Subject: home leg trainer for stiff knees

Hello,

We supply physiotherapy practices with aids that their patients take home. After surgery or weeks in plaster, many are left with a knee that will neither straighten nor bend fully. We want a knee leg trainer that holds the thigh, supports the lower leg, and stretches the joint slowly while the patient lies down alone. We expect to sell 3,000 a year. It is a mid-priced product.

It must bring a knee that lacks 30 degrees to fully straight, and bend one to 125 degrees, starting from positions no more than 10 degrees apart. It has to fit either leg, with knees up to 380 mm round and the calf supported anywhere from 300 to 360 mm below the joint. The lower leg and foot weigh up to 5 kg. The patient should be able to read the leg's position in steps of 15 degrees or finer.

The frame must hold 42 N m at the knee and 200 N along the shin. However hard the patient works it, the stretch must never press across the shin with more than 120 N. The patient must be able to end it by hand at any moment. Adjustments need no tools and no more than 60 N of hand force.

It will stand on an ordinary bed or couch with one free end, often far from a socket, and nothing may be fixed to the furniture. It meets sweat and a damp cloth, and whatever touches the skin must come off for washing.

Many users are elderly, so please stay under 3.2 kg. Put away, it should fit a shelf space 700 mm long, 340 mm wide and 570 mm high.

Please send us your proposal.

Kind regards

---

## What the stretch amounts to

A push of 120 N across the shin, 350 mm from the knee, makes the brief's 42 N m. Two hinges share it at 21 N m each, but whichever is opened last carries all 42. A 5 kg leg weighs 50 N. With its centre about 250 mm below the knee, that is 12.5 N m, well inside the frame's rating.

## One push, two ways to lie

A calf support that pushes one way can do both jobs. On the back, it lifts the shin and straightens the knee. Face down, the same push bends it. A second drive for the other direction would add mass and another adjustment.

The bars therefore swing from 45 degrees below level to 30 past upright. A strapped shin lies about 10 degrees ahead of the bars, in the direction of the push, so the range starts at 35 degrees short of straight and ends at 130 degrees of bend, before the stretch adds about 10.

To hang below level, the frame must clear board and couch. The thigh shell slides 110 mm to the board's short end, which lies 52 mm over the end of the couch.

## The options weighed

| Choice | Option | Worked at the brief's limits | Result |
|---|---|---|---|
| Stretch | Air bag and hand bulb | 9 kPa on 128 cm², capped by a relief valve | Chosen |
| | Hand screw | 1 N m on an M8 screw gives about 1,000 N at 20% efficiency | Far over 120 N without a limiter |
| | Geared motor | Only 0.4 W for 10 degrees in 20 s, but a 42 N m reducer, battery and controls | Too much mass and cost |
| Frame | A bar on each side | 21 N m each | Chosen |
| | One bar, 40 x 4 mm | 120 N at 100 mm offset twists 350 mm of it by about 12 degrees | Rejected |
| Lock | Face teeth | 48 teeth, 7.5 degrees apart | Chosen |
| | Friction disc | 21 N m / (37 mm x 0.2) = 2,840 N | 60 N on our lever gives about 1,400 N: 60 x 62 / (0.2 x 13) |
| Calf support | Floats along the bars | Follows the shin | Chosen |
| | Fixed to the bars | Calf slips 18 mm in the drawn pose | Rejected |

## Air with a limit on its push

The bag sits between a backing plate and the cradle, which hinges at its end nearest the knee. The bag's middle is 116 mm from that hinge: 115.2 N x 0.116 m = 13.4 N m. At the clamps' axis, 150 mm from the hinge, that is 89 N. With the clamps fully out, 89 N x 0.404 m = 36 N m at the knee.

The relief valve opens at 9 kPa at most. It sits on the bag's side of the check valve, so overpumping vents. A bleed screw at the bulb ends the stretch. Four flat chambers open by rolling their folds, and wire hoops in the three waists keep the bag clear of the tilt spigots. A webbing tether ends the stroke at 24 degrees.

The 7 mm hose leaves the back of the saddle, passes over the bridge and drops outside the frame. There are no cables.

## Hinges that lock by teeth and let go

The teeth work at a mean radius of 37 mm, so 42 N m on one hinge is 1,135 N round the ring. Flanks at 45 degrees turn this into a similar thrust that helps the ring out when the lever opens. Shut, that thrust and the spring's 225 N pull on the 8 mm pivot pin: 1,360 N over about 19 mm² at its cross hole is 72 MPa, modest for tempered steel.

The lever's cam stops 14 degrees past centre. The ring lifts 3.5 mm, and the teeth part at 1.7 mm. Two opposite pegs on each housing meet the end stops together, which leaves the pivot pin free of side load.

The bars are aluminium. At the square bolt holes, all 42 N m on one bar gives 67 MPa, against a yield of about 190, so steel isn't needed; in the same section it would add about 0.6 kg.

## Letting the calf support follow the leg

A strapped shin can only turn about the knee. With the clamps at 350 mm and the cradle tilted as drawn, its hinge lies 222 mm from the knee and 150 mm from the tilt axis. As the bag opens the angle between those sides, the third side grows from 350 to 368 mm. Each slide plate therefore floats 25 mm on its clamp's shoe, returned by light springs.

Rubber pads and an acetal shoe grip each bar. At the lowest setting of 240 N, with friction of 0.6 and 0.2, two clamps hold 2 x 0.8 x 240 = 384 N.

## Pieces and processes

At 3,000 a year, moulding pays for the ribbed and toothed pieces. It asks for draft and even walls.

| Pieces | Material | Process and what it asks |
|---|---|---|
| Board, toothed rings, housings, levers, bridge, clamp blocks, slide plates | PA6-GF30 | Injection moulded; teeth and pegs lie along the draw |
| Thigh shell, saddle, backing plate | PC-ABS | Injection moulded; side slides form the shell's drums and the saddle's hubs |
| Cradle, thigh and calf covers, face covers, dial case | ABS | Injection moulded |
| Bushes, clamp shoes, pointer | Acetal | Injection moulded |
| Side bars | Aluminium 5052-H32 | Cut flat, bent twice, powder coated |
| Pivot pins | 23MnB4 | Headed, cross-drilled, tempered, zinc plated |
| Clamp studs, cradle pin; nipple | Stainless 303; brass C360 | Turned |
| Hinge springs; return springs, bag hoops | Spring steel; stainless 304 | Coiled; hoops bent and butt-welded |
| Air bag, lid; clamp pads | CR; NBR rubber | Bag press moulded with an open mouth for its core; the rest die-cut |
| Liner, pads; straps, hook tabs, tether | Foam; fabric | Cut flat; straps sewn |
| Lens | Acrylic | Cut from sheet |

Bulb, valves, hose, disc springs, the tilt's friction O-ring, circlips, strap rings, feet and fasteners are bought, and so are the board's five steel bars, sawn to length and zinc plated.

## Building it and living with it

The steel bars are glued into the pockets under the board's long end, and the shell is bolted on. Each hinge is then stacked on its pivot pin: spring, sliding ring, housing with bar, washer, lever. The bridge slides down over both bars. The cradle unit is built on the bench, lowered between the bars and clamped. The thigh's straps and cover, and the hose, come last. The liner, pads and straps come off for washing; the calf strap's end closes round the cradle's rim with hook tape.

## Against the brief

- **Straightening from 30 degrees short:** met as drawn, from 35 short to 5 past straight. Raising the calf pad, as the push across the shin demands, costs a degree for every 6 mm at 350 mm, so the start must be checked again.
- **Bending to 125 degrees:** met; about 140.
- **Starting positions within 10 degrees:** met; 7.5, less than one bag stroke.
- **Either leg, knee 380 mm round:** met; 137 mm inside the liner takes 430.
- **Calf support at 300 to 360 mm:** met; 268 to 404.
- **5 kg leg:** met; at 300 mm even the full bag makes 8.9 x 300 / 150 = 17.8 N m at the knee. On the back, lifting it uses up to 12.5 N m of the stretch.
- **Position reading:** missed for a patient lying down, since the dial faces sideways; a helper can read its ticks, every 10 degrees and without figures. The dial shows the shin's slope, so the thigh must lie level. A scale with figures that the patient can read both on the back and face down must replace it, and has to be tried in both positions.
- **42 N m:** to be tested on the mouldings. The bag's 36 holds for a shin strapped in line. With the clamps fully out and the cradle at its forward stop, it makes up to 41 (13.4 x 404 / 131), which leaves a thin margin. Hence the relief valve's 9 kPa, for a tenth less stretch: at 10 the bag could make 46, over the rating. The valve must open lower still if the bag, once measured, makes over 42.
- **200 N along the shin:** to be tested; 384 N calculated. Away from the knee, the float gives 25 mm before it holds.
- **120 N across the shin:** missed in the worst case. It is 89 N at the clamps' axis and 106 N at the pad's middle (13.4 / 0.127), but over 120 N if the shin bears less than 112 mm from the cradle's hinge. The push falls by a third as the bag opens. The pad must start 125 mm from that hinge (13.4 / 0.125 = 107 N), raised until no calf touches the cradle short of it; the height has to be tried on legs.
- **60 N by hand, no tools:** to be tested; an estimated 20 to 30 N shuts either kind of lever, pulled at its tail. If friction reaches 0.4, the ring of a hinge opened under full load needs an estimated 125 N to part, which its spring supplies with 195 N. The bag is bled first, so that the frame doesn't kick back.
- **Ending the stretch by hand:** met, at the bleed screw.
- **Lying down alone:** not shown. The hinge levers sit beside the knee and the calf strap beyond it; how the patient reaches them, above all face down, has to be worked out and tried.
- **Free-ended bed, nothing fixed, no socket:** met with the patient lying on the board. Empty, with the shell slid out and no counterweight, it would tip when the frame leans about 26 degrees forward (an estimate). The frame is lowered after lying down and raised before getting up. The wing nuts are under the board, so the shell is set beforehand. The five steel bars under the board's long end therefore hold the empty trainer at any frame angle. By estimate a level frame pulls with 0.40 kg m and the rest holds 0.17. The bars add 0.64 kg x 0.48 m = 0.31, which makes 0.48 and allows for a fifth more pull, to be confirmed from weighed pieces and on a soft mattress.
- **Washable soft parts:** met; all come off. A sewn end would keep the calf strap on the cradle, so it closes with hook tape, to be tested wet. **Sweat and damp:** to be tested, once the disc springs and circlips, whose blackened steel would rust, are changed to stainless.
- **3.2 kg:** missed by estimate, at 2.87 + 0.64 = 3.51 with the steel bars; to be weighed. Even the 2.87 is over my own budget of 2.55, and the frame must get lighter.
- **Shelf space:** met; about 660 x 307 x 512 mm with the hose's loop, the bulb laid on top.
- **Mid-priced at 3,000 a year:** not costed. Twenty plastic moulds and one for the bag are the main risk.

## Too hard a push, and too much weight

The model that follows doesn't yet have the shorter, raised calf pad, the scale that the patient can read, a lighter frame, or stainless disc springs and circlips. All four hold up its release, and so does the open question of how a patient alone reaches the levers and the calf strap.

design.py (build123d, millimetres) builds the pieces and their assembly, and ends with product, the parts list, where each made piece names the folder of its shop programs. Its other words: bodies: what moves as one, the first standing still; joins: how the copies of a body hold; joints: a tree, each at 0 in the pose drawn; after: joints that move first; holds_by: the pair that keeps a setting, or hand, or load; stops: copies that meet at the end of a range; followers: pushed along until they touch; springs: their two ends; cables: drawn only; order: each copy with the way it comes from, and how far; show: about six seconds of the product at work; slings: cloth or cord fast to two bodies; edge: stands at a table's edge; seat: steadied by a rider; carries: the load of its use; yearly: how many are made in a year; spec: the ratings, loads, sizes and flows of such a product; drives: what moves each axis; tools: tool points with their payload. Part 1 of 3:

FILE: design.py
"""Knee flexion and extension trainer: a thigh shell on a board, a frame on two lever-locked hinges, and a calf cradle that an air bag swings out."""
import math

from build123d import *


# Board. Heights are above the floor, x is measured from the knee axis.
BOARD_X, BOARD_W, BOARD_H, BOARD_R, BOARD_TOP = (-174, 454), 90, 17, 14, 18.5
BOARD_WALL, BOARD_RIM, BOARD_RIB, BOARD_RIB_Y = 3, 3.4, 2.3, (21, 28, 35)  # 21 MPa when its far end takes the whole stretch
BOARD_RIB_X, SIDE_RIB_X = (-145, -115, 175, 218, 260, 299, 337, 375, 413), (-68, -23, 22, 65, 108, 152, 436)  # side ribs leave the middle free for the wing nuts
# For extension the shell slides to the board's end, so that the frame swings down past the board at every setting of the clamps.
BOARD_RANGE, BOARD_SLOT_B, BOARD_BOLTS, NUT_OPEN = (-110, 0), 10, [(35, 0), (130, 0)], 180
COACH_HEAD, COACH_NECK, COACH_L, BOARD_WASHER = (13.5, 3.3), (5.4, 4), 16, (5.3, 20, 1.5)  # DIN 603 M5
KEEL_D, KEEL_B, KEEL_FLOOR, KEEL_PEG = 19, 48, 5.7, (9.6, 2.5)  # at each bolt the shell stands on a boss and a cross rib
FEET = [(x, side * y) for x, y in ((-115, 28), (22, 39.5), (152, 39.5), (436, 28)) for side in (-1, 1)]
FOOT_D, FOOT_H, COUCH_X = 10, BOARD_TOP - BOARD_H, -122
# Steel bars in the middle pockets under the long end keep the empty trainer from tipping over the couch's end when the frame is level.
COUNTERWEIGHT, COUNTERWEIGHT_X = (35, 39, 12), (279.5, 318, 356, 394, 432.3)
KNEE_Z = 76

# Thigh shell, liner and straps, about the axis of the trough
TROUGH_R, TROUGH_Z, TROUGH_FLARE, SHELL_WALL, RIM_R = 82, 102, 2, 3.5, 1.5
AXIS_Z, DECK_Z = KNEE_Z - TROUGH_Z, BOARD_TOP - TROUGH_Z
SHELL_SIDE = [(-73, -94), (-103, -37, 40), (-103, 5, 34), (-15, 20, 150), (171, 17, 72), (168, -94)]
PANEL_DEPTH, PANEL_BEVEL = 4, 5
PANEL = [(-60, 0, 80), (-90, -122, 20), (147, -122, 50), (147, 122, 50), (-90, 122, 20)]  # x, and the way round the trough
STRAP_W, STRAP_T, SLOT_W, SLOT_H = 30, 1.2, 32, 4
KNEE_SLOT_X, THIGH_STRAP_X, SLOT_Z, SHELL_SLOT_W, SLOT_LIP_R = -63, 90, -23, 34, 1.5
STRAP_LAP, STRAP_LAYER = 45, STRAP_T + 0.4  # overlap of a sewn end or of hook and loop, and the pitch of two layers
FOLD_L, FOLD_R = 44, 1.8  # the spare length, stowed: for a knee of 430 round and a lower thigh of 480, which fill the trough
HOOK_T = 2
LINER_R, LINER_T, LINER_INSET = TROUGH_R - PANEL_DEPTH - SHELL_WALL, 6, 4
STRAP_Y, LOOP_REACH = 65.5, (11, 5)  # where a strap rises from its slot, and from one bar of its loop to the other
LOOP_D, LOOP_NECK, KNEE_LOOP_Z, THIGH_LOOP_Z = 3, 7, 57, 50
# The knee strap is straight webbing: its two halves run back round the hinges and are lapped under the shell, and a sewn tuck inside each slot leans them toward the hump
KNEE_SWEEP, KNEE_LEAN, KNEE_LEAN_X, TUCK_AT, TUCK_L = 15, 30, -57.5, -3, 9
BOARD_STRAP_X, BOARD_STRAP_TAIL = (-83, 173), 28

# Thigh cover, about the axis of its arch
COVER_R, COVER_Z, COVER_WALL, COVER_EDGE_R, PAD_T = 61, 85, 3, 1.2, 8
COVER_SIDE = [(-78, 28, 15), (-86, 43, 8), (-50, 76), (116, 76), (118, 28, 14)]
THIGH_PAD_SIDE = [(-73, 26, 12), (-80, 42, 6), (-46, 74), (111, 74), (111, 26, 12)]
HUMP_R, HUMP_Z, HUMP_L, KNEE_GUIDE_X = 22, 47, 40, 2
KNEE_CROWN, KNEE_FOOT, KNEE_HUMP = (50.5, 30), (21.4, 48), (-17, 25)  # the front hump leans with its strap, which then lies flat on it
LIP_R, LIP_X, LIP_RISE, LIP_BLEND = 55, -52, 18, 20

# Knee hinge. A name that ends in _W is a distance from the middle plane.
HINGE_R, BOSS_W, BOSS_WALL = 43, 103, 2.6
BOSS_RIBS, BOSS_RIB_T, RING_SCREW_R = 8, 1.7, 15.5
TEETH, TOOTH_BLOCK, TOOTH_BLOCK_R = 48, (2, 6.9), (40.3, 42.7)  # each fixed tooth ends at the rim in a square block, wide and high
TOOTH_R, TOOTH_H, TOOTH_FLANK = (34.5, 39.6), 2, 45  # the flanks push the sliding ring out, so a loaded hinge lets go
TOOTH_TIP_GAP, TOOTH_PLAY, TOOTH_ROOF, TOOTH_LAND = 0.3, 0.15, 0.4, 0.4
FIXED_T, SLIDING_T = 3.5, 4.2
SLIDING_W = BOSS_W + FIXED_T + TOOTH_H + TOOTH_TIP_GAP
HUB_D, HUB_END_W, HUB_FLOOR, HUB_POCKET = 21, 125, 4, 16.8
HUB_ROOT, HUB_BACK = 2, (11, 21, 1.6)  # cones on both faces stiffen the sliding ring against the cam and the teeth's thrust
CUP_D, CUP_FLOOR, GUIDE_D, GUIDE_H = 21.6, (-6, -3), 11, 6  # the fixed ring's spring seat and pin guide
PEGS, PEG_R, PEG_D, PEG_CORE, PEG_ROOT, PEG_FLOOR = 6, 27.5, 12, 6.4, 0.7, 4.4
GROOVE_B, GROOVE_FLOOR, GROOVE_WALL, STOP_H = PEG_D + 0.5, (-3, -1), 1.65, 1.7
# Two opposite pegs end in dogs that meet their stops together, so the pivot pin stays unloaded. One runs outside the other, and their grooves pass.
DOG_R, DOG_B, DOG_PLAY = {0: PEG_R + 2.4, 180: PEG_R - 2.4}, 4.4, 0.4  # each dog's radius, by the angle of its peg
# A shin in the cradle lies 10 degrees off the bars, and the full bag adds 10. Supine, the first stop takes a knee that lacks 35 degrees, and each tooth
# 7.5 less, until at -105 the stroke ends 5 past straight. Prone, the bag bends the knee from 130 to 140 at the second stop.
KNEE_RANGE = (-135, 30)
STOP_TURN = -sum(KNEE_RANGE) / 2
PIN_D, PIN_HEAD, PIN_SEAT_W, CROSS_PIN_D, PIN_TIP = 8, (13, 5.3), BOSS_W + CUP_FLOOR[0], 4, 4.5
BUSH_D, BUSH_L, BUSH_FLANGE = 11, 12, (15.8, 1.5)
# 18 N/mm: 225 N hold the shut lever over centre, and 195 N are left where the teeth part. With all 42 N m on the hinge that is opened last,
# the ring comes out by itself up to a friction of 0.35, and needs 125 N at 0.4.
SPRING_D, SPRING_WIRE, SPRING_COILS, SPRING_FREE = 16, 2.2, 5, 32
SPRING_W = (BOSS_W + CUP_FLOOR[1], HUB_END_W - HUB_FLOOR - BUSH_FLANGE[1])
WASHER_D, WASHER_T = 24, 2
CAM_SHUT, CAM_THROW, CAM_PAST = 11, 4.8, 14  # pin to face when shut, eccentricity, degrees past centre
LEVER_W = HUB_END_W + WASHER_T + CAM_SHUT
LEVER_OPEN = 90
LIFT = CAM_THROW * (math.cos(math.radians(CAM_PAST)) - math.sin(math.radians(CAM_PAST)))
HOUSING_W, HOUSING_T, HOUSING_H, HOUSING_TOP, HOUSING_CORNER = 114, 3, 8, 122, (9.5, 19)
FACE_H, FACE_SKIN, FACE_LAND, FACE_BEVEL, DISH_R, DISH_Z = 5, 2, 1, 35, 28, 2.5
FACE_SCREWS = [(-28, 46), (28, 46)]

# Bars and bridge; lengths are measured from the knee axis
BAR_B, BAR_T, BAR_LOW_W, BAR_HIGH_W, BAR_BEND_R = 40, 4, 120, 90, 6
BAR_START, BAR_CRANK, BAR_END, BAR_SLOT, BAR_SLOT_B = 21, (127, 192), 436, (244, 428), 10
HOUSING_BOLTS = [(x, y) for x in (-12.5, 12.5) for y in (48, 102)]
BRIDGE_BOLTS = [(x, 214) for x in (-9, 9)]
BOLT_HOLE, BAR_HOLE, NUT_HEAD, NUT_BARREL = 6.7, 7, (12, 2.5), (6.5, 6.5)
NUT_NECK, NECK_HOLE = 3.3, 6.9  # a square neck under each nut's head, in a square hole, holds it against the bolt's torque
BRIDGE_R, BRIDGE_X, BRIDGE_T, BRIDGE_DRAFT, BRIDGE_FOOT = 98.8, -12, 4.4, 0.6, 194
SLEEVE_B, SLEEVE_H, SLEEVE_IN_W, SLEEVE_WAIST = 50, 42, 86.8, BRIDGE_BOLTS[0][1] - BRIDGE_FOOT
SLEEVE_CORNER = 3
BRIDGE_SIDE = [(0, 0), (0, SLEEVE_H), (-34, SLEEVE_H, 16), (-66, 85, 45), (-120, 85), (-120, 53), (-78, 53, 20), (-61, 0, 28)]

# Slide clamps
CLAMP_AT = 350
BLOCK_B, BLOCK_L, BLOCK_H, BLOCK_SKIRT, BLOCK_WALL, BLOCK_SEAT = 49.5, 48, 10, 7.5, 3, 9
TONGUE, TONGUE_B = (8, 23.5), 9.3
CLAMP_PAD, CLAMP_PAD_X, CLAMP_PAD_SQUEEZE = (13, 40, 2), 13, 0.25
CLAMP_CAM_SHUT, CLAMP_CAM_THROW, CLAMP_CAM_PAST = 9, 2.3, 8
CLAMP_WASHER_T = 1.6
# Three disc springs DIN 2093 B16 in series, 0.75 shorter than free, press each clamp with 330 N; a setting 0.25 off leaves 240 to 410 N.
DISCS, DISC_SPRING, DISC_FITTED = 3, (8.2, 16, 0.6), 0.8
DISC_SEAT = BLOCK_SEAT - DISCS * DISC_FITTED
CLAMP_LEVER_W = BAR_HIGH_W + BAR_T + BLOCK_SEAT + CLAMP_WASHER_T + CLAMP_CAM_SHUT
PLATE_B, PLATE_L, PLATE_T, PLATE_BACK, DISC_D, DISC_BACK = 52, 60, 3.5, 9, 46, 14
SPIGOT_D, SPIGOT_ROOT_D, SPIGOT_L = 17, 17.3, 19
CIRCLIP_W, CIRCLIP_GROOVE = 59.8, (16.2, 1.1)  # for a DIN 471 ring 17 x 1
TILT_STOP_R, TILT_STOP_H, TILT_STOP_ARC, TILT_LUG_ARC = (14, 19), 2.2, 14, 32
O_RING, O_RING_SQUEEZE, GLAND_L = 3, 0.35, 3.8  # one ring, in the near hub: 0.4 N m
STUD_END_W, STUD_THREAD_D, STUD_THREAD = 84, 6, 6
STUD_HEX, STUD_HEX_W, STUD_EYE_D = 8, (92.5, 99.5), 7.8
SLIDE_RANGE = (BAR_SLOT[0] + TONGUE[1] - CLAMP_AT, BAR_SLOT[1] - TONGUE[1] - CLAMP_AT)
TILT = 23
TILT_RANGE = (-35, 5)  # the forward stop keeps the cradle's hinge clear of the bridge at every setting of the clamps

# Float. The clamp grips the bar with a shoe, and the slide plate runs outward on it against two springs, so that the strapped cradle turns about the knee.
FLOAT, FLOAT_PLAY = 25, 0.2
SHOE_L, SHOE_B, SHOE_T, SHOE_NECK, SHOE_WALL, SHOE_SKIN = 57, 34.4, 6.3, (30.4, 3.2), 2.4, 1.5
RAIL_GAP, LIP_END, STUD_ROOM = 0.5, -10, 7.3
THIN_NUT = (10, 3)  # ISO 4035 M6, keyed in the shoe
STOP_PIN_Y, STOP_PIN_L, STOP_PIN_SUNK = 17, 10, 0.4
RETURN_D, RETURN_WIRE, RETURN_COILS, RETURN_FREE, RETURN_FITTED, RETURN_X = 4.5, 0.45, 44, 70, 51, 10.8
PLATE_BED = SHOE_T + FLOAT_PLAY
RETURN_W = BAR_HIGH_W - (SHOE_SKIN + PLATE_BED) / 2

# Saddle, backing plate and cradle, about the clamps' axis: x across the leg, y along it, z toward it
SADDLE_BACK, SADDLE_FACE, SADDLE_WALL, SADDLE_Y = -20, -10, 3.5, (-85, 25)
SADDLE_CORNER, SADDLE_TIP = (63, 20), (77, 33)
SADDLE_STEP_Y, SADDLE_STEP = (-28, -32), 2
SADDLE_SIDE = [(-85.2, -21), (-85, -10), (-76, 33, 20), (-30, 33, 14), (20, 12, 14), (25, -10), (25.2, -21)]
SADDLE_WINDOWS = [(12, (-24, 21.5)), (92, (-39, -28)), (88, (-81, -43))]
SADDLE_HUB_W = BAR_HIGH_W - DISC_BACK - 0.2
SADDLE_SCREWS = [(side * x, y) for x, y in ((32, 13), (32, -16), (43.5, -81)) for side in (-1, 1)]
BACKING_B, BACKING_T, BACKING_TOP, EAR = 100, 3.5, 78, (62, -18)
BACKING_FRONT = SADDLE_FACE + BACKING_T
WEDGE_Y, WEDGE_Z, WEDGE_RANGE = -150, -3.5, (0, 24)
KNUCKLE_R, KNUCKLE_PITCH, KNUCKLE_B, KNUCKLE_PLAY, WEDGE_PIN_D = 6.5, 30, 13, 0.6, 5
WEDGE_PIN_L, CLIP_X, CLIP_GROOVE = 120, 57.1, (4, 0.8)
CRADLE_Z, CRADLE_B, CRADLE_WALL, CRADLE_R, CRADLE_RIM, CRADLE_TOP = 11, 118, 3, 9, 48, 66
CRADLE_LUG = (52, 56.5)
CALF_STRAP_Y, CALF_SLOT_Z = 32, 37
CALF_COVER_R, CALF_COVER_Z, CALF_COVER_Y, CALF_COVER_EDGE, CALF_PAD_T = 60, 30, (-58, 66), 37, 6
BAG_B, BAG_Y, BAG_R, BAG_WALL, BAG_FOLD, BAG_RIM_R, BAG_WAIST, CHAMBERS = 100, (-106, 38), 30, 1.1, 14, 1.5, 1.4, 4
BAG_LID_T, HOOP_D, RELIEF_KPA = 1, 1.6, 9  # a wire hoop in each waist keeps the full bag within 104, where the spigots leave 114
BAG_TABS, BAG_TAB = [(x, -59) for x in (-19, 0, 19)], (4, 17)
NIPPLE_D, NIPPLE_BORE, NIPPLE_FLANGE, NIPPLE_SQUEEZE, NIPPLE_COLLAR = 7, 3, (14, 1.5), 0.2, 1.6
NIPPLE_GROOVE, NIPPLE_CLIP_T = (6.7, 0.9), 0.8  # for a DIN 471 ring 7 x 0.8, which goes straight on over the barb
NIPPLE_Z = BACKING_FRONT + BAG_WALL - NIPPLE_SQUEEZE
BARB_D, BARB_L, BARB_NECK = 5, 9, (4.2, 5)  # for a hose of 4 mm bore
TETHER_Y, RIVET_X, RIVET_HOLE = 46, 9, 3.3
TETHER_END, TETHER_FOLDS, TETHER_FOLD_R, RIVET_D, RIVET_HEAD = 6.5, (73, 54), 2.3, 3.2, (9.5, 1.1)
KEEPER_D, KEEPER_L, KEEPER_AT, KEEPER_SLOT = 3, 40, (58, CRADLE_Z + CRADLE_WALL + 0.5), 6.2
DIAL_D, DIAL_AT, DIAL_W, DIAL_H, DIAL_FLOOR, DIAL_POST, DIAL_SCREW_PITCH = 49, (-15, 58), 66, 9.5, 2, 6.1, 14
DIAL_TICKS, DIAL_SCREW_HOLE, LENS_T = 36, 2.8, 1.5
HOSE_D = 7
BULB_AT, BLEED_AT, BLEED_D, BLEED_PITCH, BLEED_OPEN = (100, 185, 21.5), -7, 4, 0.5, 540
RELIEF_AT, RELIEF_REACH = -76, 17


def sin(degrees):
    return math.sin(math.radians(degrees))


def cos(degrees):
    return math.cos(math.radians(degrees))


def tan(degrees):
    return math.tan(math.radians(degrees))


def polar(r, degrees):
    return r * cos(degrees), r * sin(degrees)


# ---------------------------------------------------------------- sketches


def outline(corners):
    """A closed outline through corners (x, y) or (x, y, radius)."""
    anticlockwise = sum(a[0] * b[1] - a[1] * b[0] for a, b in zip(corners, [*corners[1:], corners[0]])) > 0
    with BuildSketch() as sketch:
        Polygon(*[c[:2] for c in (corners if anticlockwise else corners[::-1])], align=None)
        for x, y, radius in (c for c in corners if len(c) == 3):
            fillet(sketch.vertices().sort_by_distance((x, y, 0))[0], radius)
    return sketch.sketch


def mirrored(half):
    """The corners of a symmetric outline from those of its right half."""
    return [*half, *((-c[0], *c[1:]) for c in reversed(half))]


def oblong(width, height, radius=0, at=(0, 0), turn=0):
    with BuildSketch() as sketch, Locations(at):
        if radius >= min(width, height) / 2:
            SlotOverall(max(width, height), min(width, height), rotation=turn + 90 * (height > width))
        elif radius:
            RectangleRounded(width, height, radius, rotation=turn)
        else:
            Rectangle(width, height, rotation=turn)
    return sketch.sketch


def span(xs, ys, radius=0):
    """A rectangle between two x and two y."""
    return oblong(abs(xs[1] - xs[0]), abs(ys[1] - ys[0]), radius, (sum(xs) / 2, sum(ys) / 2))


def disc(diameter, at=(0, 0)):
    with BuildSketch() as sketch, Locations(at):
        Circle(diameter / 2)
    return sketch.sketch


def hexagon(flats, turn=0):
    with BuildSketch() as sketch:
        RegularPolygon(flats / 2, 6, major_radius=False, rotation=turn)
    return sketch.sketch


def sector(radii, start, end):
    with BuildSketch() as sketch:
        with BuildLine():
            for r in radii:
                ThreePointArc(polar(r, start), polar(r, (start + end) / 2), polar(r, end))
            for angle in (start, end):
                Line(*(polar(r, angle) for r in radii))
        make_face()
    return sketch.sketch


def inset(shape, amount):
    with BuildSketch() as sketch:
        add(shape)
        offset(amount=-amount)
    return sketch.sketch


def runs(wheels):
    """The straight runs of a band round wheels (x, y, radius; a positive radius turns left): each run's heading and two ends."""
    found = []
    for (ax, ay, ar), (bx, by, br) in zip(wheels, wheels[1:]):
        heading = math.atan2(by - ay, bx - ax) - math.asin((br - ar) / math.hypot(bx - ax, by - ay))
        right = Vector(math.sin(heading), -math.cos(heading))
        found.append((heading, Vector(ax, ay) + right * ar, Vector(bx, by) + right * br))
    return found


def turn_angle(before, after, radius):
    """How far a band turns on a wheel between two runs, in radians."""
    return math.copysign(math.copysign(1, radius) * (after[0] - before[0]) % math.tau, radius)


def wrap_arc(wheel, before, after):
    x, y, r = wheel
    half = before[0] + turn_angle(before, after, r) / 2
    ThreePointArc(before[2], (x + r * math.sin(half), y - r * math.cos(half)), after[1])


def hull(wheels):
    """The outline round circles (x, y, radius), listed anticlockwise."""
    straight = runs([*wheels, wheels[0]])
    with BuildSketch() as sketch:
        with BuildLine():
            for k, wheel in enumerate(wheels):
                Line(*straight[k][1:])
                if wheel[2]:
                    wrap_arc(wheel, straight[k - 1], straight[k])
        make_face()
    return sketch.sketch


def beside(wheels, right):
    """The same band, moved to its right."""
    return [(x, y, r + right) for x, y, r in wheels]


def band_line(wheels):
    straight = runs(wheels)
    with BuildLine(mode=Mode.PRIVATE) as line:
        Line(*straight[0][1:])
        for wheel, before, after in zip(wheels[1:], straight, straight[1:]):
            wrap_arc(wheel, before, after)
            Line(*after[1:])
    return line.wire()


def band(wheels, thickness):
    """The section of a strip that runs round wheels; the first and the last have no radius and are its ends."""
    left, right = (band_line(beside(wheels, side * thickness / 2)) for side in (-1, 1))
    with BuildSketch() as sketch:
        with BuildLine():
            add([left, right])
            for end in (0, 1):
                Line(left @ end, right @ end)
        make_face()
    return sketch.sketch


def backward(wheels):
    return [(x, y, -r) for x, y, r in reversed(wheels)]


def flipped(wheels):
    """The same band on the other side of the middle."""
    return [(-x, y, -r) for x, y, r in wheels]


def band_start(wheels, plane):
    """The middle of a band's first end: x points along the band, and z to its left."""
    heading, start, _ = runs(wheels)[0]
    along = plane.x_dir * math.cos(heading) + plane.y_dir * math.sin(heading)
    return Plane(origin=plane.from_local_coords(start), x_dir=along, z_dir=plane.z_dir.cross(along))


def band_moves(wheels, skew=0):
    """A band as moves (straight run, turn, radius, skew of the fold); with a skew it winds along its wheels like a thread."""
    straight = runs(wheels)
    folds = [(turn_angle(before, after, wheel[2]), wheel[2]) for wheel, before, after in zip(wheels[1:], straight, straight[1:])]
    return [((end - start).length / cos(skew), turn, radius, skew) for (_, start, end), (turn, radius) in zip(straight, [*folds, (0, 0)])]


# ---------------------------------------------------------------- features

CUT, KEEP = Mode.SUBTRACT, Mode.INTERSECT


def prism(sketch, start, end, draft=0, mode=Mode.ADD, on=Plane.XY):
    """Extrudes a sketch from start to end along the normal of a plane; with draft it narrows toward the end."""
    faces, rise = [face if face.normal_at().Z > 0 else -face for face in sketch.faces()], (0, 0, abs(end - start))
    solids = [Solid.extrude_taper(face, rise, draft) if draft else Solid.extrude(face, rise) for face in faces]
    add([on.offset(start) * (solid if end > start else solid.mirror(Plane.XY)) for solid in solids], mode=mode)


def through(sketch, on, mode=Mode.ADD, reach=300):
    prism(sketch, -reach, reach, mode=mode, on=on)


def turned(profile, mode=Mode.ADD, at=((0, 0),), on=Plane.XY):
    """Revolves corners (radius, height) about the normal of a plane, at each of the places."""
    solid = Solid.revolve((Plane.XZ * outline(profile)).face(), 360, Axis.Z)
    add([on * Pos(*place) * solid for place in at], mode=mode)


def post(diameter, start, end, draft=0, mode=Mode.ADD, at=((0, 0),), on=Plane.XY):
    """A round boss or hole of that diameter at its start."""
    turned([(0, start), (diameter / 2, start), (diameter / 2 - abs(end - start) * tan(draft), end), (0, end)], mode, at, on)


def rib(length, thickness, start, end, at=(0, 0), turn=0, mode=Mode.ADD, on=Plane.XY):
    prism(oblong(length, thickness, 0, at, turn), start, end, 0.6, mode, on)


def arc_rib(radii, start, end, low, high, draft, on=Plane.XY):
    """A curved rib between two angles, drafted on all four sides."""
    less = abs(high - low) * tan(draft)
    turn = math.degrees(less / radii[0])
    sections = [Pos(0, 0, low) * sector(radii, start, end), Pos(0, 0, high) * sector((radii[0] + less, radii[1] - less), start + turn, end - turn)]
    add(on * Solid.make_loft([section.wire() for section in sections], ruled=True))


def ribbon(start, moves):
    """A straight length of webbing, laid from its start by moves."""

    def section(place, skew):
        return place * Wire.make_polygon([(y * STRAP_W / 2 * tan(skew), y * STRAP_W / 2, z * STRAP_T / 2) for y, z in ((-1, -1), (1, -1), (1, 1), (-1, 1))])

    def folded(turn, radius, skew):
        return Rot(Z=-skew) * Pos(0, turn * radius * tan(skew), radius) * Rot(Y=-math.degrees(turn)) * Pos(0, 0, -radius) * Rot(Z=skew)

    place, lengths, last = Location(start), [], section(Location(start), 0)
    for run, turn, radius, skew in moves:
        place = place * Pos(run, 0, 0)
        lengths.append(Solid.make_loft([last, section(place, skew)], ruled=True))
        if turn:
            lengths.append(Solid.make_loft([section(place * folded(turn * k / 8, radius, skew), skew) for k in range(9)]))
            place = place * folded(turn, radius, skew)
            last = section(place, skew)
    add(lengths)


# ---------------------------------------------------------------- board and thigh shell


def board_room():
    """The space under the deck, less its ribs."""
    under, rim = -BOARD_WALL, -BOARD_H
    plan = span(BOARD_X, (-BOARD_W / 2, BOARD_W / 2), BOARD_R)
    with BuildPart() as room:
        prism(inset(plan, BOARD_RIM - 0.1), rim, under, 1)
        for y in (side * y for y in BOARD_RIB_Y for side in (-1, 1)):
            rib(BOARD_X[1] - BOARD_X[0] + 10, BOARD_RIB, under, rim, (sum(BOARD_X) / 2, y), mode=CUT)
        for x in BOARD_RIB_X:
            rib(BOARD_W + 10, BOARD_RIB, under, rim, (x, 0), 90, CUT)
        for x in SIDE_RIB_X:
            for side in (-1, 1):
                rib(BOARD_W - 2 * BOARD_RIB_Y[0], BOARD_RIB, under, rim, (x, side * BOARD_W / 2), 90, CUT)
    return room.part


def make_board():
    """Its origin lies on the deck, under the knee axis."""
    (front, _), (rear, _), end = *BOARD_BOLTS, KEEL_PEG[0] / 2 + 0.1
    with BuildPart() as board:
        prism(span(BOARD_X, (-BOARD_W / 2, BOARD_W / 2), BOARD_R), -BOARD_H, 0, 1)
        fillet(board.faces().sort_by(Axis.Z)[-1].edges(), 0.8)
        add(board_room(), mode=CUT)
        slot = span((front + BOARD_RANGE[0] - end, rear + end), (-BOARD_SLOT_B / 2, BOARD_SLOT_B / 2), BOARD_SLOT_B)
        prism(slot, 0, -BOARD_WALL, 1, CUT)  # the shell's pegs run in it and stop at its ends
    return board.part


def trough_section(radius, top=40):
    x, z = polar(radius, -TROUGH_FLARE)
    wide = x + (top - z) * tan(TROUGH_FLARE)
    with BuildSketch() as sketch:
        with BuildLine():
            ThreePointArc((-x, z), (0, -radius), (x, z))
            Polyline((x, z), (wide, top), (-wide, top), (-x, z))
        make_face()
    return sketch.sketch


def panel_edge(radius, inward):
    """The border of the sunk panel, moved inward and laid round the trough at that radius."""
    edge, count, points = outline(PANEL).wire(), 160, []
    for k in range(count):
        along = edge.tangent_at(k / count)
        across = Vector(-along.Y, along.X) * (1 if edge.position_at(0).cross(edge.tangent_at(0)).Z > 0 else -1)
        p = edge.position_at(k / count) + across * inward
        points.append(Vector(p.X, radius * math.sin(p.Y / TROUGH_R), -radius * math.cos(p.Y / TROUGH_R)))
    return Edge.make_spline(points, periodic=True, parameters=list(range(count + 1)))


def trough(depth):
    """All that lies inside the shell's skin, that far under its outside: a raised border round a sunk panel."""
    r, slope = TROUGH_R - depth, PANEL_BEVEL / PANEL_DEPTH
    shift = -depth * tan(math.degrees(math.atan(1 / slope)) / 2)
    bevel = Face.make_surface_from_curves(panel_edge(r + 1.5, shift - 1.5 * slope), panel_edge(r - PANEL_DEPTH - 1.5, shift + PANEL_BEVEL + 1.5 * slope))
    with BuildPart() as layer:
        through(trough_section(r + 0.8), Plane.YZ)
        through(trough_section(r - PANEL_DEPTH), Plane.YZ, CUT)
    panel = min(layer.solid().split(bevel, Keep.ALL), key=lambda piece: piece.bounding_box().size.X)
    with BuildPart() as body:
        through(trough_section(r), Plane.YZ)
        add(panel, mode=CUT)
    return body.part


BOSS_PLANE = Plane(origin=(0, 0, AXIS_Z), x_dir=(1, 0, 0), z_dir=(0, -1, 0))


def hinge_boss():
    """The drum on the shell's near side, with its ribs, hub and screw bosses."""
    root, bore, hub = 36, HINGE_R - BOSS_WALL, PIN_SEAT_W - 0.2
    screws = [polar(RING_SCREW_R, STOP_TURN + 45 + 90 * k) for k in range(4)]
    with BuildPart() as boss:
        for k in range(BOSS_RIBS):
            angle = STOP_TURN + 360 / BOSS_RIBS * k
            rib(bore - 4.5, BOSS_RIB_T + 2 * (BOSS_W - root) * tan(0.6), root, BOSS_W, polar(bore / 2 + 3.2, angle), angle, on=BOSS_PLANE)
        post(CUP_D + 4, BOSS_W, hub, 1, CUT, on=BOSS_PLANE)
        under, half = BOSS_W + GROOVE_FLOOR[0] - 0.5, GROOVE_B / 2 + GROOVE_WALL + 0.4
        turned([(PEG_R - half - 1.6, BOSS_W), (PEG_R - half - 1.4, under), (PEG_R + half, under), (PEG_R + half + 0.2, BOSS_W)], CUT, on=BOSS_PLANE)
        post(7.4, BOSS_W, root, -0.5, at=screws, on=BOSS_PLANE)
        post(PIN_HEAD[0] + 6.4, hub, root, -0.8, on=BOSS_PLANE)
        lean = (BOSS_W - root) * tan(1)
        turned([(bore, BOSS_W), (HINGE_R, BOSS_W), (HINGE_R + lean * 0.6, root), (bore - lean * 0.6, root)], on=BOSS_PLANE)
        post(4.4, BOSS_W, BOSS_W - 11, 0.6, CUT, screws, BOSS_PLANE)
        post(3, BOSS_W - 11, root, 0.5, CUT, screws, BOSS_PLANE)
        prism(hexagon(PIN_HEAD[0] + 0.35), hub, PIN_SEAT_W - PIN_HEAD[1] - 0.3, 0.8, CUT, BOSS_PLANE)  # it keys the pivot pin's head
        post(PIN_HEAD[0] - 0.4, hub, root, 0.5, CUT, on=BOSS_PLANE)
    return boss.part


SLOTS_X = (KNEE_SLOT_X, THIGH_STRAP_X)
COACH_SEAT = DECK_Z + KEEL_FLOOR


def slot_section():
    """A pair of strap slots; the lip over which the strap turns down is rounded."""
    low, high = SLOT_Z - SLOT_H / 2, SLOT_Z + SLOT_H / 2
    lip = math.sqrt((TROUGH_R - PANEL_DEPTH) ** 2 - (low - SLOT_LIP_R) ** 2) + 0.1
    return outline(mirrored([(lip, low, SLOT_LIP_R), (lip, low - SLOT_LIP_R - 0.2), (TROUGH_R, low - SLOT_LIP_R - 0.2), (TROUGH_R, high)]))


def shell_body():
    """The thigh shell before it is hollowed."""
    boss, belly = hinge_boss(), 10 - TROUGH_R
    with BuildPart() as body:
        add(trough(0))
        through(outline(SHELL_SIDE), Plane.XZ, KEEP)
        for x in SLOTS_X:
            prism(slot_section(), x - SHELL_SLOT_W / 2, x + SHELL_SLOT_W / 2, 0, CUT, Plane.YZ)
        add([boss, boss.mirror(Plane.XZ)])
        post(KEEL_D, DECK_Z, belly, -1, at=BOARD_BOLTS)
        post(KEEL_PEG[0], DECK_Z, DECK_Z - KEEL_PEG[1], 1, at=BOARD_BOLTS)
        for place in BOARD_BOLTS:
            rib(KEEL_B, 2.6, belly, DECK_Z, place, 90)
    return body.part


def shell_room():
    """The trough, and under the liner a seat for each coach bolt's head and square neck."""
    with BuildPart() as room:
        add(trough(SHELL_WALL))
        post(COACH_HEAD[0] + 0.5, COACH_SEAT, 10 - TROUGH_R, -1, at=BOARD_BOLTS)
        for place in BOARD_BOLTS:
            prism(oblong(COACH_NECK[0] + 0.3, COACH_NECK[0] + 0.3, 0, place), COACH_SEAT, COACH_SEAT - COACH_NECK[1] - 0.3, 0.6)
        post(5.4, COACH_SEAT, DECK_Z - KEEL_PEG[1], 0.5, at=BOARD_BOLTS)
    return room.part


def rim_faces(part, side):
    """The faces in which a wall ends at its side outline."""
    fence = Shell.extrude(Plane.XZ.offset(-200) * outline(side).wire(), (0, -400, 0))
    return [face for face in part.faces() if all(fence.distance_to(edge @ 0.4) < 0.01 for edge in face.edges())]


def border(faces):
    """The edges round a strip of faces."""
    edges = [edge for face in faces for edge in face.edges()]
    return [edge for edge in edges if edges.count(edge) == 1]


def make_thigh_shell():
    with BuildPart() as shell:
        add(shell_body())
        add(shell_room(), mode=CUT)
        fillet(border(rim_faces(shell.part, SHELL_SIDE)), RIM_R)
    return shell.part


def arch_face(radius, side, down=False):
    """The part of a cylinder about x that lies within a side outline."""
    tube = Plane(origin=(-200, 0, 0), x_dir=(0, 0, 1 if down else -1), z_dir=(1, 0, 0)) * Solid.make_cylinder(radius, 400)
    return (tube.faces().filter_by(GeomType.CYLINDER)[0] & Solid.extrude((Plane.XZ.offset(-100) * side).face(), (0, -200, 0))).faces()[0]


def liner_face():
    with BuildSketch() as side:
        add(inset(outline(SHELL_SIDE), LINER_INSET))
        for x in SLOTS_X:
            add(oblong(SHELL_SLOT_W + 2, 2 * SLOT_H, 1.5, (x, SLOT_Z)), mode=CUT)
    return arch_face(LINER_R, side.sketch, down=True)


def make_thigh_liner():
    with BuildPart() as liner:
        thicken(liner_face(), -LINER_T)
    return liner.part


KNEE_PLANE = Plane(origin=(KNEE_LEAN_X, 0, 0), x_dir=(0, 1, 0), z_dir=(cos(KNEE_LEAN), 0, -sin(KNEE_LEAN)))
THIGH_PLANE = Plane.YZ.offset(THIGH_STRAP_X)


def cover_arch(depth):
    """All that lies that far under the thigh cover's skin: the arch, blended into a lip that flares over the kneecap."""
    lip = Plane(origin=(LIP_X, 0, COVER_R), x_dir=(0, 1, 0), z_dir=(-cos(LIP_RISE), 0, sin(LIP_RISE)))
    with BuildPart() as arch:
        through(disc(2 * (COVER_R - depth)), Plane.YZ)
        prism(disc(2 * (LIP_R - depth), (0, LIP_R)), -8, 70, on=lip)
        prism(span((-105, 145), (-80, 80)), 22, 100, mode=KEEP)
        fillet(arch.edges().filter_by(GeomType.BSPLINE), LIP_BLEND + depth)
    return arch.part


def cover_humps(depth):
    """A hump under each strap."""
    x, top, half = THIGH_STRAP_X, HUMP_Z + HUMP_R + 1, HUMP_L / 2 - depth * 1.1
    with BuildPart() as humps:
        through(hull([(0, HUMP_Z, HUMP_R - depth), (0, 0, COVER_R - depth - 0.6)]), Plane.YZ)
        through(outline([(x - half - 14, 38), (x + half + 5, 38), (x + half, top), (x - half, top)]), Plane.XZ, KEEP)
        prism(hull([(0, z, r - depth) for z, r in (KNEE_CROWN, KNEE_FOOT)]), KNEE_HUMP[0] + depth, KNEE_HUMP[1], on=KNEE_PLANE)
        prism(span((-105, 145), (-80, 80)), 36, 100, mode=KEEP)
    return humps.part


def make_thigh_cover():
    with BuildPart() as cover:
        add(cover_arch(0))
        through(outline(COVER_SIDE), Plane.XZ, KEEP)
        fillet(border(rim_faces(cover.part, COVER_SIDE)), COVER_EDGE_R)
        add(cover_humps(0))
        for x in (KNEE_GUIDE_X, THIGH_STRAP_X - STRAP_W / 2 - 2, THIGH_STRAP_X + STRAP_W / 2 + 2):  # ribs that guide the straps
            with BuildPart(mode=Mode.PRIVATE) as guide:
                rib(80, 2.6, 50, 75, (x, 0), 90)
                through(hull([(0, HUMP_Z + 1.6, HUMP_R), (0, 0, COVER_R - 3)]), Plane.YZ, KEEP)
            add(guide.part)
        add([cover_arch(COVER_WALL), cover_humps(COVER_WALL)], mode=CUT)
    return cover.part


def thigh_pad_face():
    return arch_face(COVER_R - COVER_WALL, outline(THIGH_PAD_SIDE))


def make_thigh_pad():
    with BuildPart() as pad:
        thicken(thigh_pad_face(), -PAD_T)
    return pad.part


# The wheels of these straps lie about the axis of the cover's arch.
TROUGH_AT, EYE_R, TUCK_Y = TROUGH_Z - COVER_Z, (LOOP_D + STRAP_T) / 2, STRAP_Y - 4 * FOLD_R
BELLY_R = TROUGH_R - PANEL_DEPTH + STRAP_T / 2 + 0.1
NEAR_SLOT = [(-STRAP_Y - 3, TROUGH_AT + SLOT_Z + 3.3, -3), (-72.2, TROUGH_AT + SLOT_Z - 2.7, 2.7)]  # out through the slot, and down round its lip
FLANK = math.degrees(math.acos((COVER_R - HUMP_R) / HUMP_Z))  # slope of the rear hump's side
KNEE_TAIL_R, KNEE_TAIL_END = TUCK_Y + STRAP_T + HOOK_T, 15


def loop_bars(height):
    return (EYE_R - STRAP_Y, height), (EYE_R - STRAP_Y + LOOP_REACH[0], height + LOOP_REACH[1])


def loop_end(height, below):
    """A strap's fixed end, down to the wheel below it: it is turned round the loop, lapped on itself and box-stitched."""
    bar = (*loop_bars(height)[0], EYE_R)
    heading, start, _ = runs([bar, below])[0]
    down, inward = Vector(math.cos(heading), math.sin(heading)), Vector(-math.sin(heading), math.cos(heading))
    neck = start + down * LOOP_NECK + inward * STRAP_LAYER
    tail, bend = neck + down * STRAP_LAP, neck + inward * 4
    return [(tail.X, tail.Y, 0), (bend.X, bend.Y, -4), bar, below]


def free_end(centre, radius, angle, run):
    """An end that leaves an arc at that angle and runs straight on, anticlockwise."""
    end = Vector(centre) + polar(radius, angle) + polar(run, angle + 90)
    return end.X, end.Y, 0


def on_flank(down, rise):
    """A place over the far side of the rear hump: down along it, and above the middle of the strap's second layer."""
    out = HUMP_R + STRAP_T / 2 + STRAP_LAYER + rise
    return down * cos(FLANK) + out * sin(FLANK), HUMP_Z + out * cos(FLANK) - down * sin(FLANK)


def thigh_strap_path():
    """From the loop: down through the near slot, under the shell, up over the cover, through the loop and back over the cover, where its spare length lies folded."""
    half = STRAP_T / 2
    spare = [(*on_flank(FOLD_L, FOLD_R), FOLD_R), (*on_flank(0, 3 * FOLD_R), -FOLD_R), (*on_flank(STRAP_LAP + 3, 4 * FOLD_R), 0)]
    return [*loop_end(THIGH_LOOP_Z, NEAR_SLOT[0]), NEAR_SLOT[1], (0, TROUGH_AT, BELLY_R), *backward(flipped(NEAR_SLOT)), (0, 0, COVER_R + half), (0, HUMP_Z, HUMP_R + half),
            (*loop_bars(THIGH_LOOP_Z)[1], -EYE_R), (0, HUMP_Z, -HUMP_R - half - STRAP_LAYER), *spare]


def make_thigh_strap():
    with BuildPart() as strap:
        through(band(thigh_strap_path(), STRAP_T), THIGH_PLANE, reach=STRAP_W / 2)
    return strap.part


def knee_tail():
    """From the knee strap's free end, which lets out 75: over the cover, through the loop and back over the cover."""
    shoulder, (high, r) = (0, KNEE_FOOT[0]), KNEE_CROWN
    return [free_end(shoulder, KNEE_TAIL_R, KNEE_TAIL_END, -2), (*shoulder, KNEE_TAIL_R), (*loop_bars(KNEE_LOOP_Z)[1], EYE_R),
            (*shoulder, -TUCK_Y), (0, high, -r - STRAP_T / 2), (*shoulder, -TUCK_Y)]


def knee_tab_path():
    shoulder, r = (0, KNEE_FOOT[0]), KNEE_TAIL_R - (STRAP_T + HOOK_T) / 2
    return [free_end(shoulder, r, KNEE_TAIL_END, -2), (*shoulder, r), free_end(shoulder, r, KNEE_TAIL_END + math.degrees((STRAP_LAP - 3) / r), 1)]


def make_knee_hook_tab():
    """Hook tape under the knee strap's free end."""
    with BuildPart() as tab:
        through(band(knee_tab_path(), HOOK_T), KNEE_PLANE, reach=STRAP_W / 2)
    return tab.part


def knee_half(side):
    """Start and moves of the knee strap's near (-1) or far (1) half: from its upper end down to the tuck, whose folds are drawn open, out through the slot, and on to the lap."""
    skew, past, sag = (KNEE_LEAN - KNEE_SWEEP) / 2, math.degrees(STRAP_LAP / 2 / BELLY_R), (STRAP_T + 0.1) * (side < 0)
    top = (TUCK_AT + TUCK_L) * cos(KNEE_LEAN) - math.pi * FOLD_R * tan(skew) * sin(KNEE_LEAN - skew)
    belly = (0, TROUGH_AT - 1.3 * sag, BELLY_R - 0.3 * sag)  # the near half lies outside the far one
    lower = [(-STRAP_Y, top, 0), *NEAR_SLOT, belly, free_end(belly[:2], belly[2], past - 90, 1.5)]
    upper = loop_end(KNEE_LOOP_Z, (-TUCK_Y - 10, 8, -10)) if side < 0 else knee_tail()
    upper.append((side * TUCK_Y, TUCK_AT, 0))
    *above, (run, *_) = band_moves(upper)
    tuck = [(run, side * math.pi, side * FOLD_R, KNEE_LEAN), (TUCK_L, -side * math.pi, -side * FOLD_R, skew)]
    return band_start(upper, KNEE_PLANE), [*above, *tuck, *band_moves(lower if side < 0 else flipped(lower), -KNEE_SWEEP)]


def make_knee_strap():
    with BuildPart() as strap:
        ribbon(*knee_half(1))
    return strap.part


def make_loop_strap():
    """The knee strap's short half, which carries the loop."""
    with BuildPart() as strap:
        ribbon(*knee_half(-1))
    return strap.part


def make_hook_tab():
    """Hook tape, sewn on the loop face of a strap's tail."""
    with BuildPart() as tab:
        prism(oblong(STRAP_W, STRAP_LAP, 1), 0, HOOK_T)
    return tab.part


def board_strap_path():
    """Along the liner and round both ends of the shell; its tails lie between shell and board."""
    top, under, (left, right) = LINER_T - LINER_R + STRAP_T / 2 + 0.8, -TROUGH_R - STRAP_T / 2, BOARD_STRAP_X
    return [(left + BOARD_STRAP_TAIL, under, 0), (left + 2.5, under + 2.5, -2.5), (left + 7, top - 7, -7),
            (right - 7, top - 7, -7), (right - 2.5, under + 2.5, -2.5), (right - BOARD_STRAP_TAIL, under, 0)]


def make_board_strap():
    with BuildPart() as strap:
        through(band(board_strap_path(), STRAP_T), Plane.XZ, reach=STRAP_W / 2)
    return strap.part

# ---------------------------------------------------------------- knee hinge; z points outward, y along the bar


def teeth(root, way, first, rim=TOOTH_R[1]):
    """A crown of face teeth that stand on the height root and point up (way 1) or down (-1). Their roofed crests find the gaps."""
    meet = (TOOTH_H + TOOTH_TIP_GAP) / 2

    def section(height):
        radii = TOOTH_R[0] + height * 0.06, rim - 0.2 - height * 0.06
        corners = [(r, TOOTH_LAND / 2 if height == TOOTH_H else r * tan(90 / TEETH) - TOOTH_PLAY / 2 + (meet - height) * tan(TOOTH_FLANK)) for r in radii]
        return Wire.make_polygon([(x, y, root + way * height) for x, y in (*corners, *((x, -y) for x, y in reversed(corners)))])

    tooth = Solid.make_loft([section(height) for height in (0, TOOTH_H - TOOTH_ROOF, TOOTH_H)], ruled=True)
    add([Rot(Z=first + 360 / TEETH * k) * tooth for k in range(TEETH)])


RING_SCREWS = [polar(RING_SCREW_R, 45 + 90 * k) for k in range(4)]
PEG_ANGLES = range(0, 360, 360 // PEGS)
PEG_PLACES = [polar(PEG_R, angle) for angle in PEG_ANGLES]


def dog_groove(angle, more=0):
    """The arc in which the dog of that peg runs; the dog meets its ends at the two stops of the knee."""
    half = (KNEE_RANGE[1] - KNEE_RANGE[0]) / 2 - math.degrees((GROOVE_B - PEG_D + 0.16) / 2 / PEG_R)
    reach = DOG_B / 2 + DOG_PLAY + more
    with BuildSketch() as groove:
        with BuildLine(mode=Mode.PRIVATE) as middle:
            CenterArc((0, 0), PEG_R, angle - half, 2 * half)
        SlotArc(middle.edge(), GROOVE_B + 2 * more)
        Circle(DOG_R[angle] + reach, mode=KEEP)
        Circle(DOG_R[angle] - reach, mode=CUT)
    return groove.sketch


def make_fixed_ring():
    bore, stop, (under, floor) = HINGE_R - BOSS_WALL, (KNEE_RANGE[1] - KNEE_RANGE[0]) / 2, GROOVE_FLOOR
    wide, high = TOOTH_BLOCK
    with BuildPart() as ring:
        turned([(bore - 2.6, 0), (bore - 0.15, 0), (bore - 0.25, -3.5), (bore - 0.7, -4), (bore - 2.5, -4)])  # spigot
        for k in range(BOSS_RIBS):  # notches that key it on the boss's ribs
            prism(oblong(8, BOSS_RIB_T + 0.35, 0, polar(bore - 1, 360 / BOSS_RIBS * k), 360 / BOSS_RIBS * k), -4, 0, 1, CUT)
        post(2 * HINGE_R, 0, FIXED_T, 2)
        teeth(FIXED_T, 1, 0, TOOTH_BLOCK_R[0] + 0.8)
        with BuildSketch(mode=Mode.PRIVATE) as blocks, PolarLocations(sum(TOOTH_BLOCK_R) / 2, TEETH):
            Rectangle(TOOTH_BLOCK_R[1] - TOOTH_BLOCK_R[0], wide)
        prism(blocks.sketch, FIXED_T, FIXED_T + high, 1)
        for angle, r in DOG_R.items():  # each groove's floor, and opposite it a raised land on which the pegs ride and whose ends are the stops
            prism(dog_groove(angle, GROOVE_WALL), 0, under, 2)
            arc_rib(sorted((PEG_R, 2 * r - PEG_R)), angle + stop + 10, angle + 350 - stop, FIXED_T, FIXED_T + STOP_H, 1)
        for angle in DOG_R:
            prism(dog_groove(angle), FIXED_T + STOP_H, floor, 0.6, CUT)
        post(CUP_D, 0, CUP_FLOOR[0], 1)  # the spring sits on this cup's floor, and the pin's head bears under it
        post(HUB_POCKET, FIXED_T, CUP_FLOOR[1], 1, CUT)
        turned([(0, CUP_FLOOR[1]), (GUIDE_D / 2 + 0.1, CUP_FLOOR[1]), (GUIDE_D / 2, GUIDE_H - 0.4), (GUIDE_D / 2 - 0.4, GUIDE_H), (0, GUIDE_H)])
        r = PIN_D / 2 + 0.08
        turned([(0, CUP_FLOOR[0]), (r + 0.5, CUP_FLOOR[0]), (r, CUP_FLOOR[0] + 0.5), (r, GUIDE_H), (0, GUIDE_H)], CUT)
        turned([(0, 0), (1.95, 0), (1.95, FIXED_T - 1.5), (3.35, FIXED_T), (0, FIXED_T)], CUT, RING_SCREWS)
    return ring.part


def make_sliding_ring():
    end, r, lead, (flat, foot, deep) = HUB_END_W - SLIDING_W, PEG_D / 2 + 0.15, PEG_ROOT + 0.1, HUB_BACK
    with BuildPart() as ring:
        post(2 * TOOTH_R[1] + 0.2, 0, SLIDING_T, 2)
        teeth(0, -1, 180 / TEETH)
        turned([(0, -deep), (flat, -deep), (foot, 0), (HUB_D / 2 + HUB_ROOT, SLIDING_T), (HUB_D / 2, SLIDING_T + HUB_ROOT),
                (HUB_D / 2 - 0.1, end - 0.5), (HUB_D / 2 - 0.6, end), (0, end)])
        post(HUB_POCKET, -deep, end - HUB_FLOOR, 0.6, CUT)  # room for the spring
        post(BUSH_D, 0, end, 0, CUT)
        turned([(0, 0), (r, 0), (r, SLIDING_T - lead), (r + lead, SLIDING_T), (0, SLIDING_T)], CUT, PEG_PLACES)
    return ring.part


def bush_profile():
    (flange, thick), r, bore, seat = BUSH_FLANGE, BUSH_D / 2 - 0.1, PIN_D / 2 + 0.1, -HUB_FLOOR
    return [(bore, -0.2), (r - 0.4, -0.2), (r, -0.6), (r, seat), (flange / 2, seat), (flange / 2, seat - thick), (r, seat - thick),
            (r - 0.08, 0.3 - BUSH_L), (r - 0.3, -BUSH_L), (bore + 0.11, -BUSH_L)]


def make_bush():
    """A slip fit in the sliding ring; the spring holds its flange home."""
    with BuildPart() as bush:
        turned(bush_profile())
    return bush.part


def make_hinge_spring():
    with BuildPart() as spring:
        Cylinder(SPRING_D / 2, SPRING_W[1] - SPRING_W[0], align=(Align.CENTER, Align.CENTER, Align.MIN))
        Hole(SPRING_D / 2 - SPRING_WIRE)
    return spring.part


def eye_stud(diameter, tail, flats, hexagon_at):
    """A stud with the lever's cross hole at its origin. tail: the corners of its other end. A hexagon keys it, so that the lever can't turn it."""
    r = diameter / 2
    with BuildPart() as stud:
        turned([(0, PIN_TIP), (r - 1, PIN_TIP), (r, PIN_TIP - 1), *tail, (0, tail[-1][1])])
        prism(hexagon(flats), *hexagon_at)
        post(CROSS_PIN_D + 0.1, -PIN_D, PIN_D, 0, CUT, on=Plane.YZ)
    return stud.part


def make_pivot_pin():
    """It has no thread: the cross hole is drilled from under the head, and that length sets the cam for good."""
    seat = PIN_SEAT_W - LEVER_W
    return eye_stud(PIN_D, [(PIN_D / 2, seat)], PIN_HEAD[0], (seat - PIN_HEAD[1], seat))


def teardrop(less=0):
    x, r = HOUSING_CORNER
    return hull([(0, 0, HINGE_R - less), (x, HOUSING_TOP - r, r - less), (-x, HOUSING_TOP - r, r - less)])


def bar_channel(more):
    half = BAR_B / 2 + more
    return outline(mirrored([(half, BAR_START - more, 15 + more), (half, HOUSING_TOP + 20)]))


def ring_relief(more, depth, mode=Mode.ADD):
    """The step in the housing's inner face into which the sliding ring lifts."""
    post(2 * (TOOTH_R[1] + 0.6 + more), 0, depth, 1, mode)
    prism(span((-70, 70), (-70, 22 + more)), 0, depth, 1, mode)


def make_housing():
    """A tray that carries the bar. Its inner face has the pegs on which the sliding ring rides."""
    seat, collar = BAR_LOW_W - HOUSING_W, HUB_END_W - 0.3 - HOUSING_W
    with BuildPart() as housing:
        prism(teardrop(), 0, HOUSING_H, 1)
        with BuildPart(mode=Mode.PRIVATE) as room:
            prism(teardrop(2.4), HOUSING_H, HOUSING_T, 1)
            ring_relief(2.4, seat, CUT)
            post(2 * PEG_R + PEG_D + 8, 0, HOUSING_T + PEG_FLOOR, 1, CUT)  # the floor is thicker under the pegs
            post(HUB_D + 5.6, 0, HOUSING_H, 1, CUT)
            post(16, 0, seat, 1, CUT, HOUSING_BOLTS)
            for y in (64, 83):
                rib(90, 2.2, 0, seat, (0, y), mode=CUT)
            for side in (-1, 1):
                rib(90, 2.2, 0, seat, (side * HOUSING_BOLTS[0][0], 85), 90, CUT)
                rib(90, 2.4, 0, HOUSING_H, (side * (BAR_B / 2 + 1.4), 83), 90, CUT)
        add(room.part, mode=CUT)
        prism(bar_channel(0.45), HOUSING_H + 1, seat, 1, CUT)
        ring_relief(0, HOUSING_T, CUT)
        post(WASHER_D + 0.2, HOUSING_H, collar, 1)  # the wear washer draws the housing home by this collar
        long, short = BOSS_W + GROOVE_FLOOR[1] + 0.2 - HOUSING_W, SLIDING_W - 0.4 - HOUSING_W
        for angle, place in zip(PEG_ANGLES, PEG_PLACES):  # their tips take the side thrust
            tip = long if angle in DOG_R else short
            r = PEG_D / 2 - (HOUSING_T - tip) * tan(0.6)
            turned([(0, HOUSING_T), (PEG_D / 2 + PEG_ROOT, HOUSING_T), (PEG_D / 2, HOUSING_T - PEG_ROOT), (r, tip + 0.3), (r - 0.3, tip), (0, tip)], at=[place])
            post(PEG_CORE, HOUSING_H, short + 2.5, 0.6, CUT, [place])
        for angle, r in DOG_R.items():  # the end of each long peg is narrowed to its dog
            with BuildPart(mode=CUT):
                post(PEG_D, short, long, at=[polar(PEG_R, angle)])
                turned([(r - DOG_B / 2, short), (r + DOG_B / 2, short), (r + DOG_B / 2 - 0.1, long), (r - DOG_B / 2 + 0.1, long)], CUT)
        post(HUB_D + 0.3, HOUSING_T + HUB_ROOT, collar, -0.6, CUT)
        post(HUB_D + 0.3 + 2 * HUB_ROOT, HOUSING_T, HOUSING_T + HUB_ROOT, 45, CUT)
        post(10.6, 0, HOUSING_T, 1, CUT, HOUSING_BOLTS)
        post(BOLT_HOLE, HOUSING_T, seat, 0, CUT, HOUSING_BOLTS)
        turned([(0, 0), (2.9, 0), (1.6, 1.4), (1.6, HOUSING_T), (0, HOUSING_T)], CUT, FACE_SCREWS)
    return housing.part


def dish(more):
    return hull([(0, 0, DISH_R + more), (0, 34, BAR_B / 2 - 1 + more)])


def make_face_cover():
    """The housing's bevelled outer skin, with a dish for the lever and a channel that leaves the bar bare."""
    under, stand = FACE_H - FACE_SKIN, HOUSING_T - HOUSING_H
    with BuildPart() as cover:
        prism(teardrop(0.15), 0, FACE_LAND, 1)
        prism(teardrop(0.15 + FACE_LAND * tan(1)), FACE_LAND, FACE_H, FACE_BEVEL)
        with BuildPart(mode=Mode.PRIVATE) as room:
            prism(teardrop(2.6), 0, under, FACE_BEVEL)
            prism(bar_channel(2.2), FACE_H, 0, 1, CUT)
            prism(dish(3.4), FACE_H, DISH_Z - FACE_SKIN, 35, CUT)
            prism(span((-50, 50), (92, 130)), FACE_H, 0, 1, CUT)
        add(room.part, mode=CUT)
        post(6.6, under, stand, 1, at=FACE_SCREWS)
        post(2.45, stand, under - 0.3, 0.5, CUT, FACE_SCREWS)
        prism(dish(2), FACE_H, DISH_Z, 35, CUT)
        prism(bar_channel(0.5), FACE_H, 0, 1, CUT)
        prism(span((-50, 50), (HOUSING_TOP - 9, 130)), FACE_H, 0, 10, CUT)
        prism(sector((33, 46), 166, 327), FACE_H + 0.1, FACE_H - 0.8, 0, CUT)  # a shallow step round the lower rim
        prism(oblong(0.8, 9, 0, polar(37, 21), 111), FACE_H + 0.1, FACE_H - 0.4, 5, CUT)
        prism(oblong(5, 10, 0.5, (0, -20)), DISH_Z, DISH_Z + 0.5, 5)
        post(WASHER_D + 1.2, 0, FACE_H, -1, CUT)
    return cover.part


def cam_side(shut, throw, past, heel, tail):
    """A lever from the side, about its cross pin: an eccentric, the flat heel that it rests on when shut, and the corners of its tail."""
    centre = (-throw * sin(past), -throw * cos(past))
    radius = shut + centre[1]
    return [(centre[0] - radius, -shut, radius), (heel, -shut, 1.5), *tail]


FORK, WING_POCKET = PIN_D / 2 + 0.4, ((7.6, -8), (11.8, -8), (11.8, 18), (10.2, 36), (7.6, 36))
LEVER_HOLE = CROSS_PIN_D - 0.02
HINGE_LEVER = dict(cam=(CAM_SHUT, CAM_THROW, CAM_PAST, 15), wall=3, widths=[(14.5, -9), (14.5, 18), (10, 66)],
                   tail=[(17, -3, 3), (20, 5, 5), (42, 3, 30), (61, -9, 1), (64, -7, 1), (62.5, 1, 2), (40, 14, 45), (-7, 15.5, 7)],
                   room=[(-4.6, -12), (59.8, -12), (59.5, -0.8), (39, 11, 42), (-4.2, 12.4, 4)],
                   pockets=[mirrored([(FORK, -8), (FORK, 39), (7.4, 39), (7.2, 62)]), *([(side * x, y) for x, y in WING_POCKET] for side in (-1, 1))])
CLAMP_LEVER = dict(cam=(CLAMP_CAM_SHUT, CLAMP_CAM_THROW, CLAMP_CAM_PAST, 7), wall=4.5, widths=[(9, -9), (9, 13), (6.8, 22), (6.8, 44)],
                   tail=[(10, 0, 4), (26, 2, 12), (39, -3, 1), (41, -1, 1), (39, 5, 3), (22, 10, 25), (-6.7, 10, 5)],
                   room=[(-4.7, -10), (36.8, -10), (36.5, 2.8), (21.5, 7.2, 22), (-4.4, 7.2, 2)],
                   pockets=[mirrored([(FORK, -8), (FORK, 14), (3.8, 20), (3.8, 40)])])


def lever_side(shape):
    return cam_side(*shape["cam"], shape["tail"])


def lever_blank(shape, side):
    with BuildPart() as blank:
        prism(outline(mirrored(shape["widths"])), -shape["cam"][0] - 1, 17, 1)
        through(side, Plane.YZ, KEEP)
    return blank.part


def lever_hollow(shape):
    """Pockets under the grip, and the fork in which the stud lies; its lip meets the stud when the lever stands open."""
    under = -shape["cam"][0] - 1
    with BuildPart() as hollow:
        for plan in shape["pockets"]:
            prism(outline(plan), under, 16, 0.5)
        through(outline(shape["room"]), Plane.YZ, KEEP)
        prism(span((-FORK, FORK), (-14, 0)), under, PIN_D / 2, 0.5)
    return hollow.part


def cam_lever(shape):
    with BuildPart() as lever:
        add(lever_blank(shape, outline(lever_side(shape))))
        add(lever_hollow(shape), mode=CUT)
        post(LEVER_HOLE, -20, 20, 0, CUT, on=Plane.YZ)
    return lever.part


def make_hinge_lever():
    return cam_lever(HINGE_LEVER)


def make_clamp_lever():
    return cam_lever(CLAMP_LEVER)


# ---------------------------------------------------------------- bars, bridge and clamps


def bar_path():
    """The bar's middle line, along it and outward from its lower inner face."""
    r, low, high = BAR_BEND_R + BAR_T / 2, BAR_T / 2, BAR_HIGH_W - BAR_LOW_W + BAR_T / 2
    reach = r * math.tan(math.atan2(low - high, BAR_CRANK[1] - BAR_CRANK[0]) / 2)
    return [(BAR_START, low, 0), (BAR_CRANK[0] - reach, low - r, -r), (BAR_CRANK[1] + reach, high + r, r), (BAR_END, high, 0)]


BAR_PLAN = mirrored([(BAR_B / 2, BAR_START, 15), (BAR_B / 2, BAR_END, 18)])


def neck_hole(at):
    return oblong(NECK_HOLE, NECK_HOLE, 0.6, at)
